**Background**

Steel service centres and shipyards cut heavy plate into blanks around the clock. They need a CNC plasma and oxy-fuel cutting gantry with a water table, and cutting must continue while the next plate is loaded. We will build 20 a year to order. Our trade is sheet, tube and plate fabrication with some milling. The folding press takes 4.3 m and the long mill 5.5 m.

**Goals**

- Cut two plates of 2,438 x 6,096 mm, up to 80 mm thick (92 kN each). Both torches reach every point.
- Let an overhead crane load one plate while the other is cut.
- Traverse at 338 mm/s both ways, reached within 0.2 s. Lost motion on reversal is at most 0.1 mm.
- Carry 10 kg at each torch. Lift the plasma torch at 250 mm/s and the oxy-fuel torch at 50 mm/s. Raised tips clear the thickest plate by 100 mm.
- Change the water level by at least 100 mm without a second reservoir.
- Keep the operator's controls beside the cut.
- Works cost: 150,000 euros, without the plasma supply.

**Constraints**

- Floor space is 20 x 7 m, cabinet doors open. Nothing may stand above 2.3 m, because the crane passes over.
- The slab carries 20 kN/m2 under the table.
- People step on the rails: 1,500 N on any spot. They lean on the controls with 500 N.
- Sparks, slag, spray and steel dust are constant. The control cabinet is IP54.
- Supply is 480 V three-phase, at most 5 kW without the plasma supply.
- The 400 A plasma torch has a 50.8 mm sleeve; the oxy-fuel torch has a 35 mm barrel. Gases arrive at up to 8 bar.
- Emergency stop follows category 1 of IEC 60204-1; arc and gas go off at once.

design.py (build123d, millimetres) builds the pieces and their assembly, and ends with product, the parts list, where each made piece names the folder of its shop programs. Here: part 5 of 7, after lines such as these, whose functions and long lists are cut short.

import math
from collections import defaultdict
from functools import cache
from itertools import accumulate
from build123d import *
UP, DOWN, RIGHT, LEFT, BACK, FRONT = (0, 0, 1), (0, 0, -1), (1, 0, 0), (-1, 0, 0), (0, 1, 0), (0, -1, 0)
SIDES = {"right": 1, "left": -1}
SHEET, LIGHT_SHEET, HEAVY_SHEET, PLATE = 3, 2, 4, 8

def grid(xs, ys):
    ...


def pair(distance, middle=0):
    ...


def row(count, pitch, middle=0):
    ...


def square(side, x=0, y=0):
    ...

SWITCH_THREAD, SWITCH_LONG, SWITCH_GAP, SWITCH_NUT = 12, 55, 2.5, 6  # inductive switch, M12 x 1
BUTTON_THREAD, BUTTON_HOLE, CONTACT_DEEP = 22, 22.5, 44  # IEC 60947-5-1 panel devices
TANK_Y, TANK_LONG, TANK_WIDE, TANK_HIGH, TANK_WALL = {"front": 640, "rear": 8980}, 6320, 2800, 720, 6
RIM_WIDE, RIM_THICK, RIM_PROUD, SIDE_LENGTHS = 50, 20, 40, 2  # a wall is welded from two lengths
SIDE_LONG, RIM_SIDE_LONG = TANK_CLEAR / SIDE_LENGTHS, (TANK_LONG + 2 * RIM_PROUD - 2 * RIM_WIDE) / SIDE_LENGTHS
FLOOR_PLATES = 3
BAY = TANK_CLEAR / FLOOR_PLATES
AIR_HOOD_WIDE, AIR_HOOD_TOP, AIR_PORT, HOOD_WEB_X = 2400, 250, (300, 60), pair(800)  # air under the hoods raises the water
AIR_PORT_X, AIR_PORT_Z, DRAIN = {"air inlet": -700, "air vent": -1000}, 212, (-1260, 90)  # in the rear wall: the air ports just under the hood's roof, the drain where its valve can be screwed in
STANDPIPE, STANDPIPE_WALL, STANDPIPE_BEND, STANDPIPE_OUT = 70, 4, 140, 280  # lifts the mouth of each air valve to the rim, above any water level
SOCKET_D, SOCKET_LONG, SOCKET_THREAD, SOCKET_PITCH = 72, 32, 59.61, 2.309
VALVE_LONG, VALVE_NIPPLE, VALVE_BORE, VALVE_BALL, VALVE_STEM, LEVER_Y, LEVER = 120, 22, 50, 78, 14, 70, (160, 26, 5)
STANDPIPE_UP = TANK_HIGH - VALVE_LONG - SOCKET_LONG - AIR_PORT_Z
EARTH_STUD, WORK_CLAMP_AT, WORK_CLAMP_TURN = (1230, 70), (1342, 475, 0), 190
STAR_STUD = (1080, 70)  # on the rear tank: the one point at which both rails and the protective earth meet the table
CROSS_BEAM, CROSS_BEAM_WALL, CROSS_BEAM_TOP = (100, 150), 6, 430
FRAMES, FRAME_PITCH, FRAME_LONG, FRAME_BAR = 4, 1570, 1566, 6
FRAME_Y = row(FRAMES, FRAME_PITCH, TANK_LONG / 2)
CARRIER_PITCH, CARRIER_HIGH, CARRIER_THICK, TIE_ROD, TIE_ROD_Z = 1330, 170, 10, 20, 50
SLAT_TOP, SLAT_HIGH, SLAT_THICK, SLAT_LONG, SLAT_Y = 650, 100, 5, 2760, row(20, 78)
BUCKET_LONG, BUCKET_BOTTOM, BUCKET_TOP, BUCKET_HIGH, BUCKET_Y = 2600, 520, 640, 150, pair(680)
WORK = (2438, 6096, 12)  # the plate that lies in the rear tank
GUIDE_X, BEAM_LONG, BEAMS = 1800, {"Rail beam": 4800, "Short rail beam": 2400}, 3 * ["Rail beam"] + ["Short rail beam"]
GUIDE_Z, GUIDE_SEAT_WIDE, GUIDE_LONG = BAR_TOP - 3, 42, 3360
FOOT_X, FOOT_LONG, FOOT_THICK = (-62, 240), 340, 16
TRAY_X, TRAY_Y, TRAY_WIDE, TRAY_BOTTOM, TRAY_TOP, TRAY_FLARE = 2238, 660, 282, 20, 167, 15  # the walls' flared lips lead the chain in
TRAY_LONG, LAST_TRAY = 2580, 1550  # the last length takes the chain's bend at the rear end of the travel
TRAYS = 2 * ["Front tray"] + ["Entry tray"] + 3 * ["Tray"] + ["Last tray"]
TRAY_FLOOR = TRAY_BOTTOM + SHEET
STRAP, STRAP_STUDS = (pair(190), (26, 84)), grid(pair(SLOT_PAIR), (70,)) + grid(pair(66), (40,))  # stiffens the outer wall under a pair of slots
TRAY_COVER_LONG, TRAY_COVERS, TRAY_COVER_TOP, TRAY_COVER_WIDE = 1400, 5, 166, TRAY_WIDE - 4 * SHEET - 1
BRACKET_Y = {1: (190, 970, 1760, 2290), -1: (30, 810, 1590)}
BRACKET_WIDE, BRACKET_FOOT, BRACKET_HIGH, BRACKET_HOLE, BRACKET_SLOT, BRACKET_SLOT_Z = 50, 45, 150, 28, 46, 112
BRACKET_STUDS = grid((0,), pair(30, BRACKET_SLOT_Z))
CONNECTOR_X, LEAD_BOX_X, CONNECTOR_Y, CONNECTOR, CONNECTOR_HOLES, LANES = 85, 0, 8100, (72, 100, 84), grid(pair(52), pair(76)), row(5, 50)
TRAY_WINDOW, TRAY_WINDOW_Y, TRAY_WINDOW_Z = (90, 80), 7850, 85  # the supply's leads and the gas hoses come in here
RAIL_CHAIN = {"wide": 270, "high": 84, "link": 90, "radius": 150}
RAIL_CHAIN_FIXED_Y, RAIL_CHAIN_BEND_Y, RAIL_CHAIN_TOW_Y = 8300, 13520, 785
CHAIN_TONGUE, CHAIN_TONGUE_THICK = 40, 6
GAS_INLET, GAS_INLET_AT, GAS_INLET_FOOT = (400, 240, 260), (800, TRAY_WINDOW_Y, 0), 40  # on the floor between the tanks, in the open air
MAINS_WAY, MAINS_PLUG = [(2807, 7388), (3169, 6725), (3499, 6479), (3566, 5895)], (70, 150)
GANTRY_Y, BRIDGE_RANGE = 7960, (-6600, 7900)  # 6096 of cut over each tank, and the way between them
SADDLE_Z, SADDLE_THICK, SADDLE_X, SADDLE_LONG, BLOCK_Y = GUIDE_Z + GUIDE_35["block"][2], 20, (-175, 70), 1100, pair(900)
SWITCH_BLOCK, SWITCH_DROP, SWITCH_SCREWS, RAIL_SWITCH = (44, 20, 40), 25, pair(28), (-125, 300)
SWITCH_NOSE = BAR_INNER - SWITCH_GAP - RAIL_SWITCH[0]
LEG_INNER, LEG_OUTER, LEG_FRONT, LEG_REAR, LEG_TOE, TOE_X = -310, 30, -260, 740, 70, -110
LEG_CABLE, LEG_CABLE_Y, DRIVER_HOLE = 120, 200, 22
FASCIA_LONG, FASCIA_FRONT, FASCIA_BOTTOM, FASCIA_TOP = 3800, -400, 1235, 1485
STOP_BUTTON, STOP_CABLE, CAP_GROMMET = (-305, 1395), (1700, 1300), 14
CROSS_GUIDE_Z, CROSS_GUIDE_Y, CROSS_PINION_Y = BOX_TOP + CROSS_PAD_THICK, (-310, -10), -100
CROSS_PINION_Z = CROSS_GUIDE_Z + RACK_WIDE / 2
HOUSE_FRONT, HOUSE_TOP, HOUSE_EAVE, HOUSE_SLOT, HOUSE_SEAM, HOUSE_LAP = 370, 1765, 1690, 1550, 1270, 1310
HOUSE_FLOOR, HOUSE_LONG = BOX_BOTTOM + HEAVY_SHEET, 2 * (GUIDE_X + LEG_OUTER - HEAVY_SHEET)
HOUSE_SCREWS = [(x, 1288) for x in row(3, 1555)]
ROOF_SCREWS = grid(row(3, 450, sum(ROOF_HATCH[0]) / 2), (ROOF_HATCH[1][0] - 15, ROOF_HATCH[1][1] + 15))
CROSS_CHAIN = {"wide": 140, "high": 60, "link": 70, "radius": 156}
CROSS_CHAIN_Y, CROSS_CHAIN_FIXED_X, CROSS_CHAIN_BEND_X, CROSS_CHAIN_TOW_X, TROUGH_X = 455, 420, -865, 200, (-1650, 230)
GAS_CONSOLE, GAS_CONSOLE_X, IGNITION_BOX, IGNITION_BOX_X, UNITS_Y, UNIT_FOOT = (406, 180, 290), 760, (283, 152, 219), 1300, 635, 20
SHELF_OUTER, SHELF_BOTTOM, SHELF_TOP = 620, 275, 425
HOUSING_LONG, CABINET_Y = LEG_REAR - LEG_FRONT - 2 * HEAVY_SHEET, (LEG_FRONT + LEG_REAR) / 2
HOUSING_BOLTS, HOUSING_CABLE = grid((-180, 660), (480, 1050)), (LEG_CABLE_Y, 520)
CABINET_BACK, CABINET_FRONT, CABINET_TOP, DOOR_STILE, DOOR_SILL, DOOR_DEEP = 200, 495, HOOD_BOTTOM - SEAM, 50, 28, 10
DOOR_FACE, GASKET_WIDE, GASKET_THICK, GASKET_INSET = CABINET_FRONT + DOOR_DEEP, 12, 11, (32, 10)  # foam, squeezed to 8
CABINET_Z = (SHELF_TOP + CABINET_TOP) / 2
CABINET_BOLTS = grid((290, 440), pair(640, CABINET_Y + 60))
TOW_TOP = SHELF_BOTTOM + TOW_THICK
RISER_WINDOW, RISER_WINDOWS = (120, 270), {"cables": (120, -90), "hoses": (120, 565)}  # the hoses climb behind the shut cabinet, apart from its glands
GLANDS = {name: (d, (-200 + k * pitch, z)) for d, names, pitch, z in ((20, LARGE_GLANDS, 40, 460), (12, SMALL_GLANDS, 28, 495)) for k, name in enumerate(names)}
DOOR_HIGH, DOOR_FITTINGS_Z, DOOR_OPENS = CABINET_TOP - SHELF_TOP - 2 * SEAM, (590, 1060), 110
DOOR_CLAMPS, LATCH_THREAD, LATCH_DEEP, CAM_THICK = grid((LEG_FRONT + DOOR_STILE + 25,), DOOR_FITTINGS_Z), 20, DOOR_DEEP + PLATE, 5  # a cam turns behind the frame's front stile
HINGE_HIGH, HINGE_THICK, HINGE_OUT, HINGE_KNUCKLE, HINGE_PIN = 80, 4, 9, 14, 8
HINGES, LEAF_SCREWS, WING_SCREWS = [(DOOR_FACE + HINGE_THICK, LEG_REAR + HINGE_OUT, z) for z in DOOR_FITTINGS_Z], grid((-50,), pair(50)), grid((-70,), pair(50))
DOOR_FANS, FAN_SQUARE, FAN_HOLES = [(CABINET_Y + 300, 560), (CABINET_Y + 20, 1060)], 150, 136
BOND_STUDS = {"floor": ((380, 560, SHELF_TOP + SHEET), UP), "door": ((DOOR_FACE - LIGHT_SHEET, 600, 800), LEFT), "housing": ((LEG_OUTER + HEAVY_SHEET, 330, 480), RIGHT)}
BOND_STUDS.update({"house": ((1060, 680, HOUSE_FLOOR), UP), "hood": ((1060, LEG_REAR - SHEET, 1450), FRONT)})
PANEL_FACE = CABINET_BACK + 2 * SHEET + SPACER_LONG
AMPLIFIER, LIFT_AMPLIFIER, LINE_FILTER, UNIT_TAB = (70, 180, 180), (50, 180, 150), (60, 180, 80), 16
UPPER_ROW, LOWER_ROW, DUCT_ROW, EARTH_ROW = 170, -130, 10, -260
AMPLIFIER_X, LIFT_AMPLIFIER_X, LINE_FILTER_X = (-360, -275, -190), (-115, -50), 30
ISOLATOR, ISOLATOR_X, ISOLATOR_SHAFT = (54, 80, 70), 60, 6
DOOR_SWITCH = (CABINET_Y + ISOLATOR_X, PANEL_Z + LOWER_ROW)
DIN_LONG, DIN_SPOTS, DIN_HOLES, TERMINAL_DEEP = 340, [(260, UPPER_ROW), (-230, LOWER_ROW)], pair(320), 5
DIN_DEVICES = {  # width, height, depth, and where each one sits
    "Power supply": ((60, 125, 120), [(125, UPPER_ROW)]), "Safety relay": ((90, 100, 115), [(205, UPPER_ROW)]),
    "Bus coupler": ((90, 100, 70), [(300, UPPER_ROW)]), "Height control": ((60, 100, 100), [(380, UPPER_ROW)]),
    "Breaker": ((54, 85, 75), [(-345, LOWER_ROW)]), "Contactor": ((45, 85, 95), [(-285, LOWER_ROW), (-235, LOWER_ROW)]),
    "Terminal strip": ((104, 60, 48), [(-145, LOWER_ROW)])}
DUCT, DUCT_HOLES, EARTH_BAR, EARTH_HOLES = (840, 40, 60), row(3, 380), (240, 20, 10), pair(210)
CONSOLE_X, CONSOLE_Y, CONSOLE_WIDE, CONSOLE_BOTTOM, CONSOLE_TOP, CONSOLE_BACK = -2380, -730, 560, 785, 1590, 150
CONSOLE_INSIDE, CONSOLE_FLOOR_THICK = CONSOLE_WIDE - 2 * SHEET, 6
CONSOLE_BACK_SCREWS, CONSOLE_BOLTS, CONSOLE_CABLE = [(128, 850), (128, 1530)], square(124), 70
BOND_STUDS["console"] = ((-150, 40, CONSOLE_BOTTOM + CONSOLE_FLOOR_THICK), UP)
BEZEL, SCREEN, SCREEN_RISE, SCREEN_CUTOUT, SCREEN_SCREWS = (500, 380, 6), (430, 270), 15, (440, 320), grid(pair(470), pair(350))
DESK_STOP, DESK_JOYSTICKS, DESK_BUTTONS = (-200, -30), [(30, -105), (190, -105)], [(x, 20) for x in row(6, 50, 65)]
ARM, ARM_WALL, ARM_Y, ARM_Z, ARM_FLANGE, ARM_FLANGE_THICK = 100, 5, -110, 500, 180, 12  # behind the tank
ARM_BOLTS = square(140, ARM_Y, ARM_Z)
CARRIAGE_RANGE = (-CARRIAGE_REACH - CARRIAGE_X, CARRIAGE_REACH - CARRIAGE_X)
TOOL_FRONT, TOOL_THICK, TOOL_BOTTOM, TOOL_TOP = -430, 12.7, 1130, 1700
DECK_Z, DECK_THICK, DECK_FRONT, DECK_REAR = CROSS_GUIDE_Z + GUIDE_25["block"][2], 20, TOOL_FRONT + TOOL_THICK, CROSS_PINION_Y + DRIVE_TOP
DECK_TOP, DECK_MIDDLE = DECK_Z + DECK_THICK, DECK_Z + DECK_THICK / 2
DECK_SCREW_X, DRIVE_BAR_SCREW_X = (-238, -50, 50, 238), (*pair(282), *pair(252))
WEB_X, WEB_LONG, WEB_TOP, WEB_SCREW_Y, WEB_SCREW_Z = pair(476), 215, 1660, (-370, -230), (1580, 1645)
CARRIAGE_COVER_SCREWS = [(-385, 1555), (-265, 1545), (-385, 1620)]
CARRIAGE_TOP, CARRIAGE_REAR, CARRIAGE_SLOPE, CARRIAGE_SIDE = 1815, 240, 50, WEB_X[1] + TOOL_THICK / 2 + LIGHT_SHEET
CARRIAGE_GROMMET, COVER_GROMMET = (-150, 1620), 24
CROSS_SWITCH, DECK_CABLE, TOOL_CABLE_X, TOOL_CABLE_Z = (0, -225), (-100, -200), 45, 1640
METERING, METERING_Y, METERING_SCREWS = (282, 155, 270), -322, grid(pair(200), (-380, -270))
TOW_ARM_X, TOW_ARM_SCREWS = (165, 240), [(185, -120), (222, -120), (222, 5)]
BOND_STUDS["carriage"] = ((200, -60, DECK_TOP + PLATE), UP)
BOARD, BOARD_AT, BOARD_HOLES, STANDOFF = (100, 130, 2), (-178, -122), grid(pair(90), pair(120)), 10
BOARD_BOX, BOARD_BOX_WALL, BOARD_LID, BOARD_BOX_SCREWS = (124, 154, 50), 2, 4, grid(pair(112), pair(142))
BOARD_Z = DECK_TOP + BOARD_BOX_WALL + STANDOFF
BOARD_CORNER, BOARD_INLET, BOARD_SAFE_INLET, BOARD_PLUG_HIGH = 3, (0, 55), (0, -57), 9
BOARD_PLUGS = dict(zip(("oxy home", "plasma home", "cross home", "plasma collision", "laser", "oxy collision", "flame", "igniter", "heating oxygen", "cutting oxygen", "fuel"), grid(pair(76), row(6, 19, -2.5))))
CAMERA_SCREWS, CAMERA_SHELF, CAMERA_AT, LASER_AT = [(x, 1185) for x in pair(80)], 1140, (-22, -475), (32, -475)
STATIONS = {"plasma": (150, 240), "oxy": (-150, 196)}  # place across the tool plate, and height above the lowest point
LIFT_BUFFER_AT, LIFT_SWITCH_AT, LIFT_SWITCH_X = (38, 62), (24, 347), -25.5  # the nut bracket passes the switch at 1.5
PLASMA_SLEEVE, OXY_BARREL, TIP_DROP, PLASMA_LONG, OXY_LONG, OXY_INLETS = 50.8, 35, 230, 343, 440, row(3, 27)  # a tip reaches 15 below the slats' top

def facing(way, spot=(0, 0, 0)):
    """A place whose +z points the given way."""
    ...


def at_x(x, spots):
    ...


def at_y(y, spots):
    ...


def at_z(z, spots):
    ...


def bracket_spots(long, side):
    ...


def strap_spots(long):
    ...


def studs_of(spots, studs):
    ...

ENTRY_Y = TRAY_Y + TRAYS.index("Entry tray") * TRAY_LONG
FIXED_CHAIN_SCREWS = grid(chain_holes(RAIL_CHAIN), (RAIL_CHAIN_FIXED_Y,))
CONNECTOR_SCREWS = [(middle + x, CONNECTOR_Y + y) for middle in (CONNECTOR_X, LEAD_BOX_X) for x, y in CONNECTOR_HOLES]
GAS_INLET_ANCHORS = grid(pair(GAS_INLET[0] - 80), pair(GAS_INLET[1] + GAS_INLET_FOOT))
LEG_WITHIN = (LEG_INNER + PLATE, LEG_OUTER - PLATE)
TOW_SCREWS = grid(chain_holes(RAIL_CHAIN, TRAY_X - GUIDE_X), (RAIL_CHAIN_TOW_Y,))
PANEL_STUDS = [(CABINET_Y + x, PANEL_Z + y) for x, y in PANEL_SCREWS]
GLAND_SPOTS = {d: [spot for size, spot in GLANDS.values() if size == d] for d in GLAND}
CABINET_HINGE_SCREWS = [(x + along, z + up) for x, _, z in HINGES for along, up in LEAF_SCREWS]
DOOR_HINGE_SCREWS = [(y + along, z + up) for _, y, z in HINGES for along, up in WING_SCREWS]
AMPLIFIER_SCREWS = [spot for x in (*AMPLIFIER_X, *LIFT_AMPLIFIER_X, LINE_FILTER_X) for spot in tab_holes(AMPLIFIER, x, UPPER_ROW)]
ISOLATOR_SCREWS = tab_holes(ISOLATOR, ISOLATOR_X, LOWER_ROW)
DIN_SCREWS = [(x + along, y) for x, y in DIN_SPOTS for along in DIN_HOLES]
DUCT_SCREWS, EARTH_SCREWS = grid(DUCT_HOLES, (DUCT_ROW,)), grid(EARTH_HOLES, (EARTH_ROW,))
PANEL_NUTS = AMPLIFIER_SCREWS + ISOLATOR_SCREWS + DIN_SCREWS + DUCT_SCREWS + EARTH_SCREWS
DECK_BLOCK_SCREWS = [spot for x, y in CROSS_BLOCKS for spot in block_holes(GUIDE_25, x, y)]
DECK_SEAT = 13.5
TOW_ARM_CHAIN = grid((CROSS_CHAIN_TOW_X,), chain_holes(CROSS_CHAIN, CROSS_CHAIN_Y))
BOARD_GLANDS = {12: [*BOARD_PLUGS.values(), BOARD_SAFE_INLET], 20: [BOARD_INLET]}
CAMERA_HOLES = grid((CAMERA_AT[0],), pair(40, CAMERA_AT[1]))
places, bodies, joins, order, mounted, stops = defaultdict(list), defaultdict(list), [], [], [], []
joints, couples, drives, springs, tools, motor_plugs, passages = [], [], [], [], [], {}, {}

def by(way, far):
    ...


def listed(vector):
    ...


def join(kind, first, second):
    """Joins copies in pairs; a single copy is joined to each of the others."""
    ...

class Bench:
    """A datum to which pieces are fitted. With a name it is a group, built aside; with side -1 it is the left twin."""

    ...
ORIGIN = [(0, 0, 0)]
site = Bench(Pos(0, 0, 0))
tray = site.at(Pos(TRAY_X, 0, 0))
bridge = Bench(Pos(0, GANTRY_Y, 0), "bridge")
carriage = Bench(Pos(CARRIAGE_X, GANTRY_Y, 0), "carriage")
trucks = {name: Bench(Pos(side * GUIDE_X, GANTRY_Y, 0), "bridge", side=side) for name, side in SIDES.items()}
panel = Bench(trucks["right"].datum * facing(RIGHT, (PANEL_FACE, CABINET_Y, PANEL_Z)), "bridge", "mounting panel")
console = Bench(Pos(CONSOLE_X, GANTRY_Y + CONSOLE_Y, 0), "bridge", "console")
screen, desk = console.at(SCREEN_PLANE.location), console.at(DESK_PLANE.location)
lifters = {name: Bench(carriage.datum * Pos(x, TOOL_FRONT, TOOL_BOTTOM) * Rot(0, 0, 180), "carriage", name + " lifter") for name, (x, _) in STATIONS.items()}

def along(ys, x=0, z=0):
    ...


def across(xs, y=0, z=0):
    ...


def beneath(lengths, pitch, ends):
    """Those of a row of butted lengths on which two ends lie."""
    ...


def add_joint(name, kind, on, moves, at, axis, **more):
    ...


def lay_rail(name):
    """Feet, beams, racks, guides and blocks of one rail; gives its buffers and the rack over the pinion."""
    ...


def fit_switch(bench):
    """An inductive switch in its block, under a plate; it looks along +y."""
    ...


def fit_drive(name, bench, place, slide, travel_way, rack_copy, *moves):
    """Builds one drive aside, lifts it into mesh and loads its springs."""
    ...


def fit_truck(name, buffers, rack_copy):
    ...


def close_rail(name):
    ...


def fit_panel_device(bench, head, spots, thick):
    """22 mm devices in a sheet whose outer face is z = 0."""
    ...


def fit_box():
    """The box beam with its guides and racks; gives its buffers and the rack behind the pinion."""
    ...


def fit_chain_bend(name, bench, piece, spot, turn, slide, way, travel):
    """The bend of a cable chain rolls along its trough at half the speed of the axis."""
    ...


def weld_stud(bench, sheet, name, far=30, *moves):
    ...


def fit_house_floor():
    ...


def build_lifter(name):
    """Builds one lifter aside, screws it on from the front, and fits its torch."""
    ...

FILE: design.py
def fit_carriage(buffers, rack_copy):
    group = carriage.aside("deck")
    deck = group.fit("Deck", [(0, 0, DECK_Z)])
    group.fit("Carriage web", across(WEB_X), by(UP, 30))
    group.screw(6, 30, at_z(DECK_Z, grid(WEB_X, WEB_SCREW_Y)), UP)
    fit_switch(group.at(Pos(*CROSS_SWITCH, DECK_Z)))
    group.fit("Metering console", [(0, 0, DECK_TOP)], by(UP, 30))
    group.screw(6, 30, at_z(DECK_Z, METERING_SCREWS), UP)
    box, lid_z = group.at(Pos(*BOARD_AT, 0)), DECK_TOP + BOARD_BOX[2]
    box.fit("Board box", [(0, 0, DECK_TOP)], by(UP, 30))
    box.fit("Board standoff", at_z(BOARD_Z - STANDOFF, BOARD_HOLES), by(UP, 70))
    box.fit("Station board", [(0, 0, BOARD_Z)], by(UP, 60))
    box.screw(3, 6, at_z(BOARD_Z + BOARD[2], BOARD_HOLES), DOWN)
    box.fit("Board lid", [(0, 0, lid_z)], by(UP, 30))
    box.screw(4, 12, at_z(lid_z + BOARD_LID, BOARD_BOX_SCREWS), DOWN)
    for d, spots in BOARD_GLANDS.items():
        box.insert(f"Gland M{d}", at_z(lid_z + BOARD_LID, spots), DOWN, 15)
    group.fit("Drive bar", along([DECK_REAR]), by(BACK, 30))
    group.screw(8, 35, at_y(DECK_REAR + SADDLE_THICK, grid(DRIVE_BAR_SCREW_X, (DECK_MIDDLE,))), FRONT)
    carriage.take(group, by(UP, 80))
    carriage.screw(6, 20, at_z(DECK_Z + DECK_SEAT, DECK_BLOCK_SCREWS), DOWN)
    stops.extend({"joint": "carriage", "at": at, "between": deck + [copy]} for at, copy in zip(CARRIAGE_RANGE, buffers))
    fit_drive("cross", carriage, Pos(0, CROSS_PINION_Y, CROSS_PINION_Z) * Rot(0, 180, 0), "carriage", RIGHT, rack_copy, by(FRONT, 6), by(DOWN, 150))
    arm = carriage.aside("tow arm")
    weld_stud(arm, arm.fit("Tow arm", [(0, 0, DECK_TOP)]), "carriage")
    arm.fit("Cross chain end", [(CROSS_CHAIN_TOW_X, CROSS_CHAIN_Y, DECK_TOP)], by(DOWN, 30), turn=Rot(0, 0, 90) * Rot(0, 180, 0))
    arm.screw(6, 12, at_z(DECK_TOP - CHAIN_TONGUE_THICK, TOW_ARM_CHAIN), UP)
    carriage.take(arm, by(UP, 100))
    carriage.screw(6, 20, at_z(DECK_TOP + PLATE, TOW_ARM_SCREWS), DOWN)
    front = carriage.aside("tool plate")
    front.fit("Tool plate", along([TOOL_FRONT]))
    front.fit("Camera bracket", ORIGIN, by(FRONT, 30))
    front.screw(6, 12, at_y(TOOL_FRONT - SHEET, CAMERA_SCREWS), BACK)
    front.fit("Camera", at_z(CAMERA_SHELF + SHEET, [CAMERA_AT]), by(UP, 40))
    front.screw(4, 10, at_z(CAMERA_SHELF, CAMERA_HOLES), UP)
    front.fit("Laser pointer", at_z(CAMERA_SHELF + SHEET, [LASER_AT]), by(UP, 30))
    front.fit("Thin nut", at_z(CAMERA_SHELF - SWITCH_NUT, [LASER_AT]), by(DOWN, 25))
    carriage.take(front, by(FRONT, 60))
    carriage.screw(8, 30, at_y(TOOL_FRONT, grid(DECK_SCREW_X, (DECK_MIDDLE,))), BACK)
    carriage.screw(6, 25, at_y(TOOL_FRONT, grid(WEB_X, WEB_SCREW_Z)), BACK)
    torches = {name: build_lifter(name) for name in STATIONS}
    cover = carriage.aside("carriage cover")
    join("weld", cover.fit("Carriage cover", ORIGIN), cover.fit("Carriage back", along([CARRIAGE_REAR]), by(BACK, 30)))
    cover.line("Cover grommet", (LIGHT_SHEET / 2 - CARRIAGE_SIDE, *CARRIAGE_GROMMET), RIGHT)
    carriage.take(cover, by(UP, 320))
    for way in (LEFT, RIGHT):
        carriage.button(5, 10, at_x(-way[0] * CARRIAGE_SIDE, CARRIAGE_COVER_SCREWS), way)
    return torches


def close_house():
    weld = bridge.aside("house hood")
    hood = weld.fit("House hood", ORIGIN)
    weld_stud(weld, hood, "hood", 30, by(DOWN, 220))
    for name, side in SIDES.items():
        join("weld", hood, weld.fit(name.title() + " house end", across([side * (HOUSE_LONG + HEAVY_SHEET) / 2]), by(RIGHT, side * 30)))
    weld.rivet_nuts(hood, 6, at_z(HOUSE_TOP, ROOF_SCREWS), DOWN)
    bridge.take(weld, by(UP, 700))
    bridge.screw(8, 20, at_y(LEG_REAR, HOUSE_SCREWS), FRONT)
    bridge.fit("Roof hatch", [(0, 0, HOUSE_TOP)], by(UP, 30))
    bridge.button(6, 20, at_z(HOUSE_TOP + SHEET, ROOF_SCREWS), DOWN)


def stud_on(bench, trough, piece, side, spots, studs, thick):
    """Holds pieces on the outside of a tray's wall by clinched studs and nuts."""
    wall, inward, studs = side * TRAY_WIDE / 2, by(LEFT, side), studs_of(spots, studs)
    join("crimp", trough, bench.insert("Tray stud", at_x(wall - side * SHEET, studs), -inward, 30, by(UP, 180)))
    held = bench.fit(piece, along(spots, wall), by(inward, -30), turn=Rot(0, 0, 180 * (side < 0)))
    bench.insert("Tray nut", at_x(wall + side * thick, studs), inward, 20)
    return held


def lay_tray():
    troughs, anchors = [], []
    for k, piece in enumerate(TRAYS):
        last, start, weld = piece == "Last tray", TRAY_Y + k * TRAY_LONG, tray.aside(f"tray {k + 1}")
        long, trough = LAST_TRAY if last else TRAY_LONG, weld.fit(piece, along([start]))
        troughs += trough
        if k == 0 or last:
            join("weld", trough, weld.fit("Tray end", along([pair(long + SHEET, start + long / 2)[last]]), by(BACK if last else FRONT, 30)))
        for side in BRACKET_Y:
            feet = [start + y for y in bracket_spots(long, side)]
            anchors += along(feet, side * (TRAY_WIDE / 2 + BRACKET_HOLE))
            mounted.extend(stud_on(weld, trough, "Tray bracket", side, feet, BRACKET_STUDS, HEAVY_SHEET))
        if start > ENTRY_Y:
            stud_on(weld, trough, "Tray strap", 1, [start + y for y in strap_spots(long)], STRAP_STUDS, SHEET)
        if start == ENTRY_Y:
            weld.rivet_nuts(trough, 6, at_z(TRAY_FLOOR, FIXED_CHAIN_SCREWS + CONNECTOR_SCREWS), DOWN)
            for x, way in zip(pair(TRAY_WIDE - SHEET), (RIGHT, LEFT)):
                weld.line("Tray strip", (x, TRAY_WINDOW_Y, TRAY_WINDOW_Z), way)
        tray.take(weld, by(UP, 260))
    mounted.extend(tray.fit("Tray anchor", anchors, by(UP, 260)))
    for piece, x in (("Connector block", CONNECTOR_X), ("Lead box", LEAD_BOX_X)):
        tray.fit(piece, [(x, CONNECTOR_Y, TRAY_FLOOR)], by(UP, 180))
    tray.screw(6, 20, at_z(TRAY_FLOOR + SHEET, CONNECTOR_SCREWS), DOWN)
    tray.fit("Rail chain end", along([RAIL_CHAIN_FIXED_Y], z=TRAY_FLOOR), by(UP, 180))
    tray.screw(6, 20, at_z(TRAY_FLOOR + CHAIN_TONGUE_THICK, FIXED_CHAIN_SCREWS), DOWN)
    fit_chain_bend("rail chain", tray, "Rail chain bend", (0, RAIL_CHAIN_BEND_Y, TRAY_FLOOR), Location(), "bridge", BACK, BRIDGE_RANGE)
    cover_y = [TRAY_Y + TRAY_COVER_LONG * (k + 0.5) for k in range(TRAY_COVERS)]
    for cover, y in zip(tray.fit("Tray cover", along(cover_y), by(UP, 180)), cover_y):
        join("rests", [cover], beneath(troughs, TRAY_LONG, pair(TRAY_COVER_LONG - 100, y - TRAY_Y)))
    join("rests", tray.fit("Tray ramp", ORIGIN, by(UP, 180)), [troughs[TRAYS.index("Entry tray")]])
    inlet = site.at(Pos(GAS_INLET_AT))
    mounted.extend(inlet.fit("Gas inlet", ORIGIN, by(UP, 50)) + inlet.fit("Tray anchor", at_z(0, GAS_INLET_ANCHORS), by(UP, 40)))


def wire_panel():
    panel.rivet_nuts(panel.fit("Mounting panel", ORIGIN), 5, at_z(0, PANEL_NUTS), DOWN)
    for piece, xs in (("Axis amplifier", AMPLIFIER_X), ("Lift amplifier", LIFT_AMPLIFIER_X), ("Line filter", [LINE_FILTER_X])):
        panel.fit(piece, across(xs, UPPER_ROW), by(UP, 30))
    panel.screw(5, 16, at_z(SHEET, AMPLIFIER_SCREWS), DOWN)
    panel.fit("Wire duct", along([DUCT_ROW]), by(UP, 30))
    panel.button(5, 16, at_z(2, DUCT_SCREWS), DOWN)
    panel.fit("Earth bar", along([EARTH_ROW]), by(UP, 30))
    panel.screw(5, 25, at_z(EARTH_BAR[2], EARTH_SCREWS), DOWN)
    din = panel.fit("DIN rail", at_z(0, DIN_SPOTS), by(UP, 30))
    panel.button(5, 16, at_z(1, DIN_SCREWS), DOWN)
    for piece, (size, spots) in DIN_DEVICES.items():
        for x, y in spots:
            upper = y == UPPER_ROW
            off = DIN_SPOTS[not upper][0] + DIN_LONG / 2 + size[0] / 2 + 5 - x
            join("clamp", [din[not upper]], panel.fit(piece, [(x, y, 0)], by(RIGHT, off), by(UP, 30)))
    panel.fit("Isolator", [(ISOLATOR_X, LOWER_ROW, 0)], by(UP, 30))
    panel.screw(5, 16, at_z(SHEET, ISOLATOR_SCREWS), DOWN)


def hang_door(truck, frame):
    """The door with its fittings, on two hinges. Its two quarter-turn latches have key locks."""
    door = Bench(truck.datum, "door", "door")
    pan = door.fit("Cabinet door", [(DOOR_FACE, 0, 0)])
    weld_stud(door, pan, "door")
    join("glue", pan, door.fit("Door gasket", [(DOOR_FACE - LIGHT_SHEET, CABINET_Y, CABINET_Z)], by(LEFT, 30), turn=facing(RIGHT)))
    for piece, spot in zip(("Filter fan", "Outlet filter"), DOOR_FANS):
        door.rivet_nuts(pan, 4, at_x(DOOR_FACE, square(FAN_HOLES, *spot)), LEFT)
        door.insert(piece, at_x(DOOR_FACE, [spot]), LEFT, 70)
        door.button(4, 16, at_x(DOOR_FACE + 5, square(FAN_HOLES, *spot)), LEFT)
    door.insert("Main switch", at_x(DOOR_FACE, [DOOR_SWITCH]), LEFT, 25)
    door.fit("Door coupling", at_x(DOOR_FACE - LIGHT_SHEET, [DOOR_SWITCH]), by(LEFT, 15), turn=facing(RIGHT))
    door.rivet_nuts(pan, 5, at_x(DOOR_FACE, DOOR_HINGE_SCREWS), LEFT)
    for spot in HINGES:
        hinge = door.copies("Hinge wing", [spot]) + door.copies("Hinge leaf", [spot], body="bridge")
        door.step(hinge, by(RIGHT, 80))
    door.button(5, 16, at_x(DOOR_FACE + HINGE_THICK, DOOR_HINGE_SCREWS), LEFT)
    latches = {name: door.at(facing(RIGHT, (DOOR_FACE, *spot))) for name, spot in zip(("lower latch", "upper latch"), DOOR_CLAMPS)}
    add_joint("door", "hinge", "bridge", "door", truck.point(HINGES[0]), Vector(UP), range=[0, DOOR_OPENS], after=dict.fromkeys(latches, 90), holds_by="hand")
    stops.extend([{"joint": "door", "at": 0, "between": pan + frame}, {"joint": "door", "at": DOOR_OPENS, "between": hinge}])
    for name, latch in latches.items():
        parts = latch.copies("Door clamp", body=name) + latch.copies("Latch housing")
        latch.step(parts, by(UP, 40))
        latch.insert("Gland nut M20", [(0, 0, -LIGHT_SHEET)], UP, 30)
        cam = latch.fit("Latch cam", [(0, 0, -LATCH_DEEP)], by(DOWN, 15), body=name)
        latch.button(6, 12, [(0, 0, -LATCH_DEEP - CAM_THICK)], UP, body=name)
        add_joint(name, "hinge", "door", name, latch.point((0, 0, 0)), latch.way(UP), range=[0, 90], holds_by=cam + frame)
        stops.extend({"joint": name, "at": at, "between": parts} for at in (0, 90))
    truck.take(door, by(RIGHT, 80))
    truck.button(5, 16, at_y(LEG_REAR + HINGE_THICK, CABINET_HINGE_SCREWS), FRONT)


def fit_cabinet():
    truck = trucks["right"]
    weld = truck.aside("cabinet housing")
    back = weld.fit("Housing back", [(LEG_OUTER + HEAVY_SHEET / 2, 0, 0)])
    weld_stud(weld, back, "housing")
    tow = weld.fit("Tow plate", [(0, 0, SHELF_BOTTOM)], by(RIGHT, 30))
    shelf = weld.fit("Shelf", ORIGIN, by(RIGHT, 30))
    cheeks = [weld.fit(piece, along([y]), by(way, 100))[0] for piece, y, way in zip(("Housing cheek", "Chain cheek"), pair(HOUSING_LONG + HEAVY_SHEET, CABINET_Y), (FRONT, BACK))]
    hood = weld.fit("Housing hood", along([CABINET_Y]), by(UP, 120))
    join("weld", back, tow + shelf)
    for cheek in cheeks:
        join("weld", [cheek], back + tow + shelf + hood)
    weld.rivet_nuts(tow, 6, at_z(TOW_TOP, TOW_SCREWS), DOWN)
    weld.rivet_nuts(shelf, 8, at_z(SHELF_TOP, CABINET_BOLTS), DOWN)
    for spot in RISER_WINDOWS.values():
        weld.line("Riser strip", (*spot, SHELF_TOP - HEAVY_SHEET / 2), DOWN)
    weld.fit("Rail chain end", [(TRAY_X - GUIDE_X, RAIL_CHAIN_TOW_Y, TOW_TOP)], by(UP, 200))
    weld.screw(6, 20, at_z(TOW_TOP + CHAIN_TONGUE_THICK, TOW_SCREWS), DOWN)
    truck.take(weld, by(RIGHT, 320))
    truck.screw(8, 12, at_x(LEG_OUTER + HEAVY_SHEET, HOUSING_BOLTS), LEFT)
    case = truck.aside("cabinet")
    wrap = case.fit("Cabinet", ORIGIN)
    floor = case.fit("Cabinet floor", [(0, 0, SHELF_TOP)], by(DOWN, 30))
    weld_stud(case, floor, "floor", 800)
    roof = case.fit("Cabinet roof", [(0, 0, CABINET_TOP - SHEET)], by(UP, 30))
    join("weld", wrap, floor + roof)
    frame = case.fit("Door frame", [(CABINET_FRONT, 0, 0)], by(RIGHT, 30))
    join("weld", frame, wrap + floor + roof)
    case.rivet_nuts(wrap, 6, at_x(CABINET_BACK + SHEET, PANEL_STUDS), LEFT)
    case.rivet_nuts(wrap, 5, at_y(LEG_REAR, CABINET_HINGE_SCREWS), FRONT)
    for d, spots in GLAND_SPOTS.items():
        case.insert(f"Gland M{d}", at_x(CABINET_BACK, spots), RIGHT, 15)
        case.insert(f"Gland nut M{d}", at_x(CABINET_BACK + SHEET, spots), LEFT, 30, Vector(0, 40, 100), by(RIGHT, 300))
    truck.take(case, by(RIGHT, 450))
    truck.screw(8, 20, at_z(SHELF_TOP + SHEET, CABINET_BOLTS), DOWN)
    truck.insert("Spacer", at_x(CABINET_BACK + SHEET, PANEL_STUDS), LEFT, 300)
    wire_panel()
    truck.take(panel, by(RIGHT, 300))
    truck.screw(6, 35, at_x(PANEL_FACE, PANEL_STUDS), LEFT)
    hang_door(truck, frame)


def fit_console():
    truck = trucks["left"]
    weld, root, post = truck.aside("console arm"), LEG_OUTER + ARM_FLANGE_THICK, -CONSOLE_X - GUIDE_X
    flange = weld.fit("Arm flange", [(root - ARM_FLANGE_THICK / 2, ARM_Y, ARM_Z)])
    first = weld.fit("Arm root", [(root, ARM_Y, ARM_Z)], by(RIGHT, 30), turn=Rot(0, 0, 180))
    second = weld.fit("Arm reach", [(post, ARM_Y, ARM_Z)], by(FRONT, 120), turn=Rot(0, 0, -90))
    third = weld.fit("Arm post", [(post, CONSOLE_Y, ARM_Z)], by(UP, 120), turn=Plane((0, 0, 0), x_dir=UP, z_dir=BACK).location)
    plate = weld.fit("Post flange", [(post, CONSOLE_Y, CONSOLE_BOTTOM - PLATE)], by(UP, 30))
    join("weld", flange + first + second + third, first + second + third + plate)
    truck.take(weld, by(RIGHT, 60))
    truck.screw(8, 20, at_x(root, ARM_BOLTS), LEFT)
    face = console.fit("Console face", ORIGIN)
    base = console.aside("console floor")
    floor = base.fit("Console floor", [(0, 0, CONSOLE_BOTTOM)])
    weld_stud(base, floor, "console")
    console.take(base, by(DOWN, 30))
    join("weld", face, floor)
    for way in (LEFT, RIGHT):
        join("weld", console.fit("Console side", [by(way, (CONSOLE_WIDE - SHEET) / 2)], by(way, 30)), face + floor)
    screen.rivet_nuts(face, 5, at_z(0, SCREEN_SCREWS), DOWN)
    case, gasket, glass = (screen.copies(piece) for piece in ("Panel PC", "Screen gasket", "Touch screen"))
    screen.step(case + gasket + glass, by(UP, 90))
    join("glue", gasket, case + glass)
    screen.button(5, 20, at_z(BEZEL[2], SCREEN_SCREWS), DOWN)
    for head, spots in (("Stop button", [DESK_STOP]), ("Joystick", DESK_JOYSTICKS), ("Push button", DESK_BUTTONS)):
        fit_panel_device(desk, head, spots, SHEET)
    stand, lid = Bench(console.datum, "bridge"), console.aside("console back")
    stand.take(console, by(UP, 40))
    stand.screw(6, 16, at_z(CONSOLE_BOTTOM - PLATE, CONSOLE_BOLTS), UP)
    back = lid.fit("Console back", ORIGIN)
    for way in (LEFT, RIGHT):
        lid.rivet_nuts(back, 5, at_x(-way[0] * CONSOLE_INSIDE / 2, CONSOLE_BACK_SCREWS), way)
    stand.take(lid, by(BACK, 60))
    for way in (LEFT, RIGHT):
        stand.button(5, 16, at_x(-way[0] * CONSOLE_WIDE / 2, CONSOLE_BACK_SCREWS), way)


def fit_valve(name, on, mouth):
    """A socket, welded on, and a ball valve in it; the valve's seats hold the lever where the hand leaves it."""
    join("weld", on, mouth.fit("Valve socket", ORIGIN, by(UP, 30)))
    seat, ball = mouth.at(Pos(0, 0, SOCKET_LONG)), (0, 0, VALVE_LONG / 2)
    parts = seat.copies("Ball valve") + seat.copies("Valve lever", [ball], body=name)
    seat.step(parts, by(UP, 2 * VALVE_NIPPLE))
    add_joint(name, "hinge", "frame", name, seat.point(ball), seat.way(FRONT), range=[0, 90], holds_by=parts)
    stops.extend({"joint": name, "at": at, "between": parts[::-1]} for at in (0, 90))
    passages[name] = {"in": listed(seat.point((0, 0, -10))), "out": listed(seat.point((0, 0, VALVE_LONG - 10))), "open": {name: 90}, "shut": {name: 0}, "bore": VALVE_BORE - 10}

def set_tank(name, front_wall):
    """Welds one tank and drops in its buckets, frames and slats; gives the slats that a plate would lie on."""
    tank, wall_x, rim_z = site.at(Pos(0, TANK_Y[name], 0)).aside(name + " tank"), pair(TANK_WIDE - TANK_WALL), TANK_HIGH - RIM_THICK
    bays, middle = row(FLOOR_PLATES, BAY, TANK_LONG / 2), TANK_LONG / 2
    floors = tank.each("Tank floor", along(bays), by(UP, 30))
    mounted.extend(floors)
    hoods = []
    for k, y in enumerate(bays):
        weld = tank.aside(f"{name} air hood {k + 1}")
        hoods += weld.fit("Air hood", along([y]))
        join("weld", hoods[-1:], weld.fit("Hood web", across(HOOD_WEB_X, y), by(DOWN, 260)))
        tank.take(weld, by(UP, 300))
    ends = tank.fit(front_wall, along([TANK_WALL / 2]), by(FRONT, 30)) + tank.fit("Tank rear", along([TANK_LONG - TANK_WALL / 2]), by(BACK, 30))
    for plates in (floors, hoods):
        join("weld", ends[:1] + plates, plates + ends[1:])
    join("weld", floors, hoods)
    sides = []
    for x, way in zip(wall_x, (LEFT, RIGHT)):
        walls = tank.each("Tank side", along(row(SIDE_LENGTHS, SIDE_LONG, middle), x), by(way, 30))
        join("weld", ends[:1] + walls, walls + ends[1:])
        for floor, y in zip(floors, bays):
            join("weld", [floor], beneath(walls, SIDE_LONG, pair(BAY - 100, y)))
        sides.append(walls)
    beam_y = [TANK_WALL + CROSS_BEAM[0] / 2, *row(FRAMES - 1, FRAME_PITCH, middle), TANK_LONG - TANK_WALL - CROSS_BEAM[0] / 2]
    beams = tank.fit("Cross beam", along(beam_y, z=CROSS_BEAM_TOP - CROSS_BEAM[1] / 2), by(UP, 450))
    rim_y = row(SIDE_LENGTHS, RIM_SIDE_LONG, middle)
    join("weld", ends, tank.fit("End rim", along(pair(TANK_LONG + 2 * RIM_PROUD - RIM_WIDE, middle), z=rim_z), by(UP, 30)))
    for x, walls in zip(pair(TANK_WIDE + 2 * RIM_PROUD - RIM_WIDE), sides):
        join("weld", beams, [walls[int(y // SIDE_LONG)] for y in beam_y])
        join("weld", tank.each("Side rim", along(rim_y, x, rim_z), by(UP, 30)), walls)
    join("weld", ends[:1], tank.insert("Earth stud", at_y(0, [EARTH_STUD, *[STAR_STUD] * (name == "rear")]), BACK, 30))
    for job, x in AIR_PORT_X.items():
        pipe = tank.fit("Standpipe", [(x, TANK_LONG, AIR_PORT_Z)], by(BACK, 60))
        join("weld", ends[1:], pipe)
        fit_valve(f"{name} {job}", pipe, tank.at(Pos(x, TANK_LONG + STANDPIPE_OUT, AIR_PORT_Z + STANDPIPE_UP)))
    fit_valve(name + " drain", ends[1:], tank.at(facing(BACK, at_y(TANK_LONG, [DRAIN])[0]) * Rot(0, 0, 180)))
    for k, y in enumerate(frame + y for frame in FRAME_Y for y in BUCKET_Y):
        weld = tank.at(Pos(0, y, AIR_HOOD_TOP)).aside(f"{name} slag bucket {k + 1}")
        bucket = weld.fit("Slag bucket", ORIGIN)
        for way in (LEFT, RIGHT):
            join("weld", bucket, weld.fit("Bucket end", [by(way, (BUCKET_LONG + SHEET) / 2)], by(way, 30)))
        tank.take(weld, by(UP, 500))
        join("rests", bucket, beneath(hoods, BAY, pair(BUCKET_BOTTOM - 40, y - TANK_WALL)))
    slats = {}
    for k, frame_y in enumerate(FRAME_Y):
        weld = tank.at(Pos(0, frame_y, CROSS_BEAM_TOP)).aside(f"{name} slat frame {k + 1}")
        front = weld.fit("Frame end", [by(FRONT, (FRAME_LONG - FRAME_BAR) / 2)])
        carriers = weld.fit("Slat carrier", across(row(3, CARRIER_PITCH)), by(BACK, 30))
        rods = weld.fit("Tie rod", across((-CARRIER_PITCH, 0), z=TIE_ROD_Z), by(DOWN, 80))
        join("weld", rods + rods, carriers[:2] + carriers[1:])
        rear = weld.fit("Frame end", [by(BACK, (FRAME_LONG - FRAME_BAR) / 2)], by(BACK, 30), turn=Rot(0, 0, 180))
        for bar, beam in zip((front, rear), beams[k:]):
            join("weld", bar, carriers)
            join("rests", bar, [beam])
        tank.take(weld, by(UP, 320))
        ys = [frame_y + y for y in SLAT_Y]
        slats.update(zip(ys, tank.fit("Slat", along(ys, z=SLAT_TOP - SLAT_HIGH), by(UP, 200))))
        for y in ys:
            join("rests", [slats[y]], carriers[::2])
    site.take(tank, by(UP, TANK_HIGH + 50))
    return [slat for y, slat in slats.items() if abs(y - middle) < WORK[1] / 2]


TORCH_PARTS = {"plasma": ("Torch sleeve", "Torch receptacle", "Torch body", "Water tube", "Electrode", "Swirl ring", "Nozzle", "Retaining cap", "Torch shield", "Shield cap"),
               "oxy": ("Oxy torch", "Cutting tip")}

add_joint("bridge", "slide", "frame", "bridge", trucks["right"].point((0, 0, GUIDE_Z)), Vector(BACK), range=list(BRIDGE_RANGE))
add_joint("carriage", "slide", "bridge", "carriage", carriage.point((0, CROSS_GUIDE_Y[0], CROSS_GUIDE_Z)), Vector(RIGHT), range=list(CARRIAGE_RANGE))
laid = {name: lay_rail(name) for name in SIDES}
for name in SIDES:
    fit_truck(name, *laid[name])
    close_rail(name)
lay_tray()
cross_axis = fit_box()
fit_house_floor()
torches = fit_carriage(*cross_axis)
close_house()
fit_cabinet()
fit_console()
set_tank("front", "Tank front")
loaded_slats = set_tank("rear", "Grey tank front")
join("rests", site.fit("Work plate", along([TANK_Y["rear"] + TANK_LONG / 2], z=SLAT_TOP), by(UP, 100)), [loaded_slats[0], loaded_slats[-1]])
mains_end = Vector(*MAINS_WAY[-1], MAINS_PLUG[0] / 2)
mains_heading = (Vector(MAINS_WAY[-1]) - Vector(MAINS_WAY[-2])).normalized()
site.fit("Mains plug", [mains_end], by(UP, 100), turn=Plane((0, 0, 0), x_dir=UP, z_dir=mains_heading).location)
site.fit("Work clamp", [WORK_CLAMP_AT], by(UP, 100), turn=Rot(0, 0, WORK_CLAMP_TURN))


# ---- Cables and hoses
# Each is tied to the combs of the chain ends and to the wire duct. The cores that run side by side between two devices are drawn as one
# The gas bundles hold the consoles' control cables, and the torch lead its pilot wire and both coolant hoses
# No hose has a joint between the gas inlet and the unit that it feeds, and none enters the cabinet.

RUBBER, SERVO_ORANGE, SIGNAL_GREY, CHAIN_GREY, LEATHER, EARTH_GREEN = "black rubber", "#d06a1a rubber", "grey rubber", "#77746c plastic", "#5a3a22 rubber", "#7a9a2a rubber"
SAFETY_YELLOW, GAS_GREEN, HOSE_COLOURS = "yellow rubber", "#2f5f3a rubber", {"fuel": "#5c231b rubber", "cutting oxygen": "#24382a rubber", "heating oxygen": "#24382a rubber"}
BEND, MOTOR_CABLE, LEAD_CABLE, GAS_BUNDLE, HOSE, WIRE, SENSOR_CABLE = 3.5, 12, 26, 22, 12, 6, 5  # a bend's radius in diameters; diameters
MAINS_CABLE, WORK_LEAD, RAIL_BOND, DATA_CABLE, OHMIC_WIRE, CONDUIT, SLEEVE = 14, 20, 14, 8, 3, 14, 48
right, left = trucks["right"], trucks["left"]
RISER_WAY, HOSE_WAY, WINDOW_Z = {20: 90, 12: 115}, 140, 1220  # behind the cabinet, for the cables from either size of gland and for the hoses; into the bridge
LEG_WAY = sum(LEG_WITHIN) / 2
LOWER_RUN, UPPER_RUN, CHAIN_MOUTH = TRAY_FLOOR + RAIL_CHAIN["high"] / 2, TOW_TOP + RAIL_CHAIN["high"] / 2, 230


def bent(body, d, points):
    """A run along straight lines, with a bend at each corner."""
    ways = [(b - a).normalized() for a, b in zip(points, points[1:])]
    run = [(points[0], ways[0])]
    for corner, way, onward in zip(points[1:], ways, ways[1:]):
        reach = BEND * d * math.tan(math.radians(way.get_angle(onward)) / 2)
        run += [(corner - way * reach, way), (corner + onward * reach, onward)] if reach > 1 else []
    return [[body, listed(point), listed(way)] for point, way in (*run, (points[-1], ways[-1]))]


def looped(body, points):
    """A free loop through its points; the first and the last only give its way in and out."""
    return [[body, listed(point), listed((after - before).normalized())] for before, point, after in zip(points, points[1:], points[2:])]


def cable(d, finish, *stretches):
    """Each stretch is a body's name and its corners."""
    return {"d": d, "finish": finish, "through": [point for body, points in stretches for point in bent(body, d, points)]}


def round_the_bend(name, chain, middle, way, inset=0):
    """Half a turn inside the bend of a cable chain."""
    r, way, up = chain["radius"] - inset, Vector(way), Vector(UP)
    turns = [(math.sin(math.radians(angle)), math.cos(math.radians(angle))) for angle in range(0, 181, 45)]
    return [[name, listed(middle + (way * sine - up * cosine) * r), listed(way * cosine + up * sine)] for sine, cosine in turns]


def via_rail_chain(x, before, onward):
    """Along the tray and round the rail chain's bend, to a cable that sets out from the chain's moving end."""
    middle = tray.point((x, RAIL_CHAIN_BEND_Y, LOWER_RUN + RAIL_CHAIN["radius"]))
    lower = bent("frame", onward["d"], before + tray.points((x, RAIL_CHAIN_FIXED_Y + CHAIN_MOUTH, LOWER_RUN)))
    return {**onward, "through": lower + round_the_bend("rail chain", RAIL_CHAIN, middle, BACK) + onward["through"]}


def from_chain(x):
    return bridge.points(*along((RAIL_CHAIN_TOW_Y + CHAIN_MOUTH, RAIL_CHAIN_TOW_Y + CHAIN_TONGUE), TRAY_X + x, UPPER_RUN))


def across_shelf(x, y, rise, riser_x):
    """From the chain's moving end through the shelf, to the foot of the riser."""
    return from_chain(x) + bridge.points((TRAY_X + x, y, UPPER_RUN + rise)) + right.points((riser_x, y, UPPER_RUN + rise))


def up_the_riser(x, y, rise=0, z=WINDOW_Z):
    return across_shelf(x, y, rise, HOSE_WAY) + right.points((HOSE_WAY, y, z))


def under_the_rail(d, y, z, x):
    """From the floor between the tanks under the right rail, and through the tray's inner window."""
    y += TRAY_WINDOW_Y
    return site.points((GUIDE_X + 165, y, d / 2), (GUIDE_X + 265, y, z)) + tray.points((x, y, z), (x, CONNECTOR_Y - CONNECTOR[1] - 20, LOWER_RUN))


def from_gas_inlet(d, y, z, x):
    return site.points((GAS_INLET_AT[0] + GAS_INLET[0] / 2, TRAY_WINDOW_Y + y, d / 2)) + under_the_rail(d, y, z, x)


def on_box(x, way, socket=True):
    """On the front or the rear of a box in the tray."""
    return tray.points((x, CONNECTOR_Y + way[1] * CONNECTOR[1] / (2 if socket else 4), LOWER_RUN))


def over_the_hoses(x, d):
    return along((TRAY_WINDOW_Y - 300,), x, d / 2) + along(pair(300, TRAY_WINDOW_Y + 30), x, GAS_BUNDLE + d / 2) + along((TRAY_WINDOW_Y + 350,), x, d / 2)


def onto_foot(side, y):
    """Under the nut of a rail's inner anchor."""
    return [(side * x, y, z) for x, z in ((GUIDE_X - 160, RAIL_BOND / 2), (GUIDE_X - 100, FOOT_THICK + 9), (GUIDE_X + 9, FOOT_THICK + 9))]


def via_cross_chain(d, finish, lane, layer, before, rise_x, after, on_slide=None):
    """From the bridge through the cross chain, round to the carriage's back and up inside its cover."""
    y, half = CROSS_CHAIN_Y + lane, CROSS_CHAIN["high"] / 2
    low, high, turn_x, rise_y = HOUSE_FLOOR + half + layer, DECK_TOP - half - layer, 360 + lane, 160 - lane
    middle = bridge.point((CROSS_CHAIN_BEND_X, y, HOUSE_FLOOR + SHEET + half + CROSS_CHAIN["radius"]))
    entry = bridge.points((CROSS_CHAIN_FIXED_X + 200, y, WINDOW_Z), (CROSS_CHAIN_FIXED_X + 80, y, low), (TROUGH_X[1], y, low))
    exit_ = carriage.points((10, y, high), (turn_x, y, high), (turn_x, rise_y, high), (rise_x, rise_y, high))
    return {"d": d, "finish": finish, "through": [
        *bent("bridge", d, before + entry), *round_the_bend("cross chain", CROSS_CHAIN, middle, LEFT, layer),
        *bent("carriage", d, exit_ + after(rise_x, rise_y)), *(bent(on_slide[0], d, on_slide[1]) if on_slide else [])]}


def terminal(piece, way=0, end=-1, copy=0):
    """A terminal on the mounting panel, and the height at which a wire clears its device."""
    if piece in DIN_DEVICES:
        (wide, high, deep), spots = DIN_DEVICES[piece]
        return spots[copy][0] + row(round(wide / 15), 13)[way], spots[copy][1] + end * 0.39 * high, 0.7 * deep - TERMINAL_DEEP, deep + 30
    if piece == "Isolator":
        return ISOLATOR_X, LOWER_ROW + end * 0.39 * ISOLATOR[1], 0.7 * ISOLATOR[2], ISOLATOR[2] + 50
    if piece == "Earth bar":
        return row(10, 18)[way], EARTH_ROW, EARTH_BAR[2] + 3, 110
    size, xs = {"Axis amplifier": (AMPLIFIER, AMPLIFIER_X), "Lift amplifier": (LIFT_AMPLIFIER, LIFT_AMPLIFIER_X), "Line filter": (LINE_FILTER, [LINE_FILTER_X])}[piece]
    return xs[copy] + 8 * way, UPPER_ROW + 55 * end, size[2], size[2] + 45


def link(first, second, finish=RUBBER):
    """A wire between two terminals; between the rows, and over long ways, it lies in the duct."""
    (x0, y0, z0, top0), (x1, y1, z1, top1) = first, second
    if abs(x1 - x0) < 150:
        between = [(x0, y0, max(top0, top1)), (x1, y1, max(top0, top1))]
    else:
        between = [(x0, y0, top0), (x0, DUCT_ROW, top0), (x0, DUCT_ROW, 25), (x1, DUCT_ROW, 25), (x1, DUCT_ROW, top1), (x1, y1, top1)]
    return cable(WIRE - 1, finish, ("bridge", panel.points((x0, y0, z0), *between, (x1, y1, z1))))


def off(start):
    x, y, z, top = start
    return panel.points((x, y, z), (x, y, top))


def to_riser(gland, start):
    """From a terminal down the front of the panel, clear of the isolator's shaft, and out through a gland in the cabinet's back."""
    (x, y, z, top), (size, spot) = start, GLANDS[gland]
    top, beside = max(top, 150), [(ISOLATOR_X - 70, LOWER_ROW + 70)] * (x > ISOLATOR_X and y > DUCT_ROW)
    return off((x, y, z, top)) + panel.points(*at_z(top, beside)) + right.points((PANEL_FACE + top, *spot), (RISER_WAY[size], *spot))


def into_cabinet(d, finish, x, before, gland, end):
    """From the tray through the rail chain and the shelf's front window, and through a gland to a terminal."""
    size, (y, _) = GLANDS[gland]
    return via_rail_chain(x, before, cable(d, finish, ("bridge", across_shelf(x, y, 0 if size == 20 else 20, RISER_WAY[size]) + to_riser(gland, end)[::-1])))


def into_bridge(gland, start, y, z=WINDOW_Z):
    return to_riser(gland, start) + right.points((RISER_WAY[GLANDS[gland][0]], y, z))


def into_right_leg(gland, start, shift):
    y, z = HOUSING_CABLE[0] + shift, HOUSING_CABLE[1]
    return into_bridge(gland, start, y, z) + right.points((LEG_INNER + 80, y, z))


def down_left_leg(shift, z):
    return left.points((LEG_WAY, LEG_CABLE_Y + shift, WINDOW_Z), (LEG_WAY, LEG_CABLE_Y + shift, z))


def into_left_leg(gland, start, shift, z):
    return into_bridge(gland, start, LEG_CABLE_Y + shift) + down_left_leg(shift, z)


def to_rail_switch(truck):
    side, rear, z = truck.side, RAIL_SWITCH[0] + SWITCH_NOSE - SWITCH_LONG, SADDLE_Z - SWITCH_DROP
    x = LEG_INNER + 40
    return truck.points((x, side * 110, HOUSING_CABLE[1]), (x, side * 110, z), (x, side * RAIL_SWITCH[1], z), (rear, side * RAIL_SWITCH[1], z))


def to_stop_button(name, way):
    (y, z), (x, low) = STOP_BUTTON, STOP_CABLE
    spots = [(x, 120, WINDOW_Z), (x, 120, low), (x, -100, low), (x, y, z), (FASCIA_LONG / 2 - SHEET - CONTACT_DEEP, y, z)]
    return cable(WIRE, SIGNAL_GREY, ("bridge", into_bridge(name + " stop", terminal("Safety relay", way), 120) + bridge.points(*[(SIDES[name] * x, y, z) for x, y, z in spots])))


def through_the_arm(shift):
    """From the duct down the left leg, and through the arm into the console."""
    post = -CONSOLE_X - GUIDE_X + shift
    return down_left_leg(20 + shift, ARM_Z) + left.points((LEG_WAY, ARM_Y + shift, ARM_Z), (post, ARM_Y + shift, ARM_Z), (post, CONSOLE_Y - shift, ARM_Z), (post, CONSOLE_Y - shift, CONSOLE_BOTTOM + 100))


def to_console(d, finish, gland, start, shift, end):
    return cable(d, finish, ("bridge", into_bridge(gland, start, LEG_CABLE_Y + 20 + shift) + through_the_arm(shift) + end))


def behind_desk(spot):
    return desk.points((*spot, -CONTACT_DEEP - 50), (*spot, -SHEET - CONTACT_DEEP))


def behind_screen(x):
    return screen.points((x, -110, -140), (x, -110, -70))


def onto_stud(bench, name, clear=60):
    spot, out = (Vector(v) for v in BOND_STUDS[name])
    return bench.points(spot + out * clear, spot + out * 16)


def earth_wire(*stretches):
    return cable(WIRE - 1, EARTH_GREEN, *stretches)


def over_the_hinge(finish, start, z, on_door):
    """A bow beside the hinges lets the door open."""
    x, y = CABINET_FRONT - 65, LEG_REAR - 40
    return cable(WIRE - 1, finish, ("bridge", off((*start[:3], x - PANEL_FACE)) + right.points((x, y, z - 60), (x, y, z), (x, y - 50, z))), ("door", [on_door[0] + by(FRONT, 40), *on_door]))


def from_board(plug, z):
    x, y = (BOARD_AT[k] + plug[k] for k in (0, 1))
    return carriage.points((x, y, BOARD_Z + BOARD[2] + BOARD_PLUG_HIGH), (x, y, z))


def round_metering(x, z):
    """Round the metering console, to the back of the tool plate."""
    beside, gap = -METERING[0] / 2 - 30, DECK_FRONT + 10
    return carriage.points((beside, -260, z), (beside, gap, z), (x, gap, z))


def through_tool_plate(plug, x, z):
    return from_board(BOARD_PLUGS[plug], z) + round_metering(x, z)


def down_to_bracket(spot, z, high):
    return carriage.points((*spot, z), (*spot, CAMERA_SHELF + SHEET + high))


def over_the_lifter(x, to_x, y, top):
    """Up through the cover's roof, and forward over a lift motor."""
    return carriage.points((x, -195, top), (to_x, y, top), (to_x, y, top - 130))


def under_the_roof(x, y):
    return carriage.points((x, y, UNDER_ROOF), (x, -195, UNDER_ROOF))


def down_to(name, x, y, z):
    return name + " slide", torches[name].points((x, y, z + 80), (x, y, z))


def carriage_spot(point):
    return point - carriage.datum.position


def to_oxy_torch(plug, x, z, end):
    """From the board over the lifter to a valve's coil or the igniter."""
    return cable(SENSOR_CABLE, RUBBER, ("carriage", from_board(BOARD_PLUGS[plug], z) + carriage.points((x, -195, z)) + over_the_lifter(x, OXY_AT.X - end[0], OXY_AT.Y - end[1], ARCH - 60)), down_to("oxy", *end))


def ring_loop(d):
    """From the cover's grommet in a free loop to the height ring."""
    loop = looped("carriage", carriage.points((-400, *CARRIAGE_GROMMET), (-570, -230, 1740), (-450, -400, ARCH - 50), (-270, OXY_AT.Y - 60, 1830), (-220, OXY_AT.Y - 70, 1600), (-220, OXY_AT.Y - 80, 1400)))
    return loop + bent("oxy slide", d, torches["oxy"].points((30, 100, OXY_LONG), (0, 100, 135), (0, 40, 135)))


def and_on(line, through):
    return {**line, "through": line["through"] + through}


PLASMA_AT, OXY_AT = (carriage_spot(torches[name].point((0, 0, 0))) for name in STATIONS)
ARCH, UNDER_ROOF = 1940, 1700
LOOP_Y = PLASMA_AT.Y - 180  # the plasma torch's leads bow out ahead of it, with slack for the whole stroke
ignition_left, ignition_right = pair(IGNITION_BOX[0] - 4, IGNITION_BOX_X)
gas_console_right = GAS_CONSOLE_X + GAS_CONSOLE[0] / 2 - 2
fan = right.point((CABINET_FRONT - 20, DOOR_FANS[0][0], DOOR_FANS[0][1] + FAN_SQUARE / 2 - 15))
lift_home = {name: lifters[name].points(*across((-TOOL_CABLE_X, -105), LIFT_SWITCH_AT[0], TOOL_CABLE_Z - TOOL_BOTTOM), *across((-105, LIFT_SWITCH_X - SWITCH_LONG), *LIFT_SWITCH_AT)) for name in STATIONS}
amplifiers = [("Lift amplifier", 1), ("Lift amplifier", 0), ("Axis amplifier", 2), ("Axis amplifier", 1), ("Axis amplifier", 0)]
power_chain = [terminal("Line filter", end=1), *(terminal(piece, end=1, copy=copy) for piece, copy in amplifiers)]
bus_chain = [terminal("Bus coupler", 0, 1), *(terminal(piece, end=0, copy=copy) for piece, copy in amplifiers)]
enable_chain = [terminal("Safety relay", 3, 1), *(terminal(piece, 1, 0, copy) for piece, copy in amplifiers)]
(work_x, stud_z), star_x, (front_lug, rear_lug) = EARTH_STUD, STAR_STUD[0], (y - 12 for y in TANK_Y.values())

# Supply rails
#   480 V three-phase, 20 A, from the mains plug: connector block, rail chain, isolator, breaker, two contactors in series, line filter, five amplifiers.
#   24 V, 10 A, from the power supply behind the breaker: terminal strip, safety relay, bus coupler, height control, the amplifiers' logic, fan, panel PC, and the station board's sensors and laser (fuse 1 A).
#   Safe 24 V, 3 A, through two of the safety relay's instant contacts in series: the gas inlet's four valves, and the station board's second inlet (fuse 2 A), which alone feeds the torch's valves and the igniter.
#   Arc, 200 V, 400 A, from the plasma supply on the floor: lead box, rail chain, ignition box, torch lead. It returns through plate, slats, frames, cross beams and tank, the work link, the rear work stud and the work lead.
#   120 V, 2 A, from the plasma supply: lead box, rail chain, ignition box, gas console.
#   Gases, from the gas inlet: plasma and shield gas at 8 bar to gas console, metering console and plasma torch; fuel at 0.5 bar, heating oxygen at 3 and cutting oxygen at 8 through their valves to the oxy-fuel torch.
#   Earth: connector block, earth bar, and from there cabinet, door, housing, console, carriage, each motor and the house floor, with hood, ignition box and gas console.
#     The connector block's earth and both rails meet the table at the star stud alone, so that no arc current crosses the gantry's blocks and pinions.
# Motors, each with its encoder in one hybrid cable (1.5 mm2, 18 A)
#   Left and right bridge motor, and cross motor: axis amplifiers 1, 3 and 2, 10 A peak.
#   Oxy and plasma lift motor: lift amplifiers 1 and 2, 4 A peak; their brake outputs release the 24 V brakes through the same cable.
# Sensors and small loads
#   Left and right rail switch: bus coupler. Cross switch, both lift switches, both collision sensors and flame sensor: station board, control cable, bus coupler.
#   Arc voltage, from the ignition box's divider, with the contact signal of the ohmic wire on the torch's shield: height control. Height ring: its own screened cable, height control.
#   Laser pointer, igniter and the torch's three valves: outputs of the station board. Camera: its own Ethernet cable, panel PC. Fan: terminal strip. Buttons and joysticks: panel PC, on the bus.
# Emergency stop, category 1 of IEC 60204-1; three buttons, each on its own two-channel cable to the safety relay
#   At once, by wire alone: the plasma supply's interlock opens, the safe 24 V goes, so that all gas valves shut, and the amplifiers brake the axes (from 338 mm/s in 0.2 s and 34 mm).
#   After 0.5 s: both contactors open and the amplifiers' torque is taken off. Without mains their dynamic brakes short the motors.
cables = [
    *(via_rail_chain(x, tray.points((x, RAIL_CHAIN_FIXED_Y + CHAIN_TONGUE, LOWER_RUN)), cable(SLEEVE, CHAIN_GREY, ("bridge", from_chain(x)))) for x in LANES),
    # The mains, over the floor
    cable(WORK_LEAD, RUBBER, ("frame", on_box(CONNECTOR_X + 8, FRONT) + tray.points(*across((CONNECTOR_X + 8, 240), TRAY_WINDOW_Y, LOWER_RUN), (400, TRAY_WINDOW_Y - 100, WORK_LEAD / 2))
                              + site.points(*at_z(WORK_LEAD / 2, MAINS_WAY[:-1]), mains_end - mains_heading * 80, mains_end))),
    # The arc's return, all of 107 mm2: the work clamp's lead, the work link between the tanks, and the work lead. The clamp's lead has its slack between tank and rail
    cable(WORK_LEAD, RUBBER, ("frame", site.points((work_x + 12, front_lug, stud_z), (1470, 595, 55), *at_z(WORK_LEAD / 2, [(1655, 680), (1655, 1350), (1510, 1350), (1510, 730)]),
                                                   (1455, 615, 32), Vector(WORK_CLAMP_AT) + by(UP, WORK_LEAD / 2)))),
    cable(WORK_LEAD, RUBBER, ("frame", site.points((work_x + 12, front_lug, stud_z), (1320, 612, 90), (1455, 600, 90), (1460, 740, 10), (1450, 900, 10), *over_the_hoses(1450, WORK_LEAD), (1450, 8600, 10),
                                                   (work_x, 8800, 10), (work_x, 8890, stud_z), (work_x, rear_lug - 23, stud_z)))),
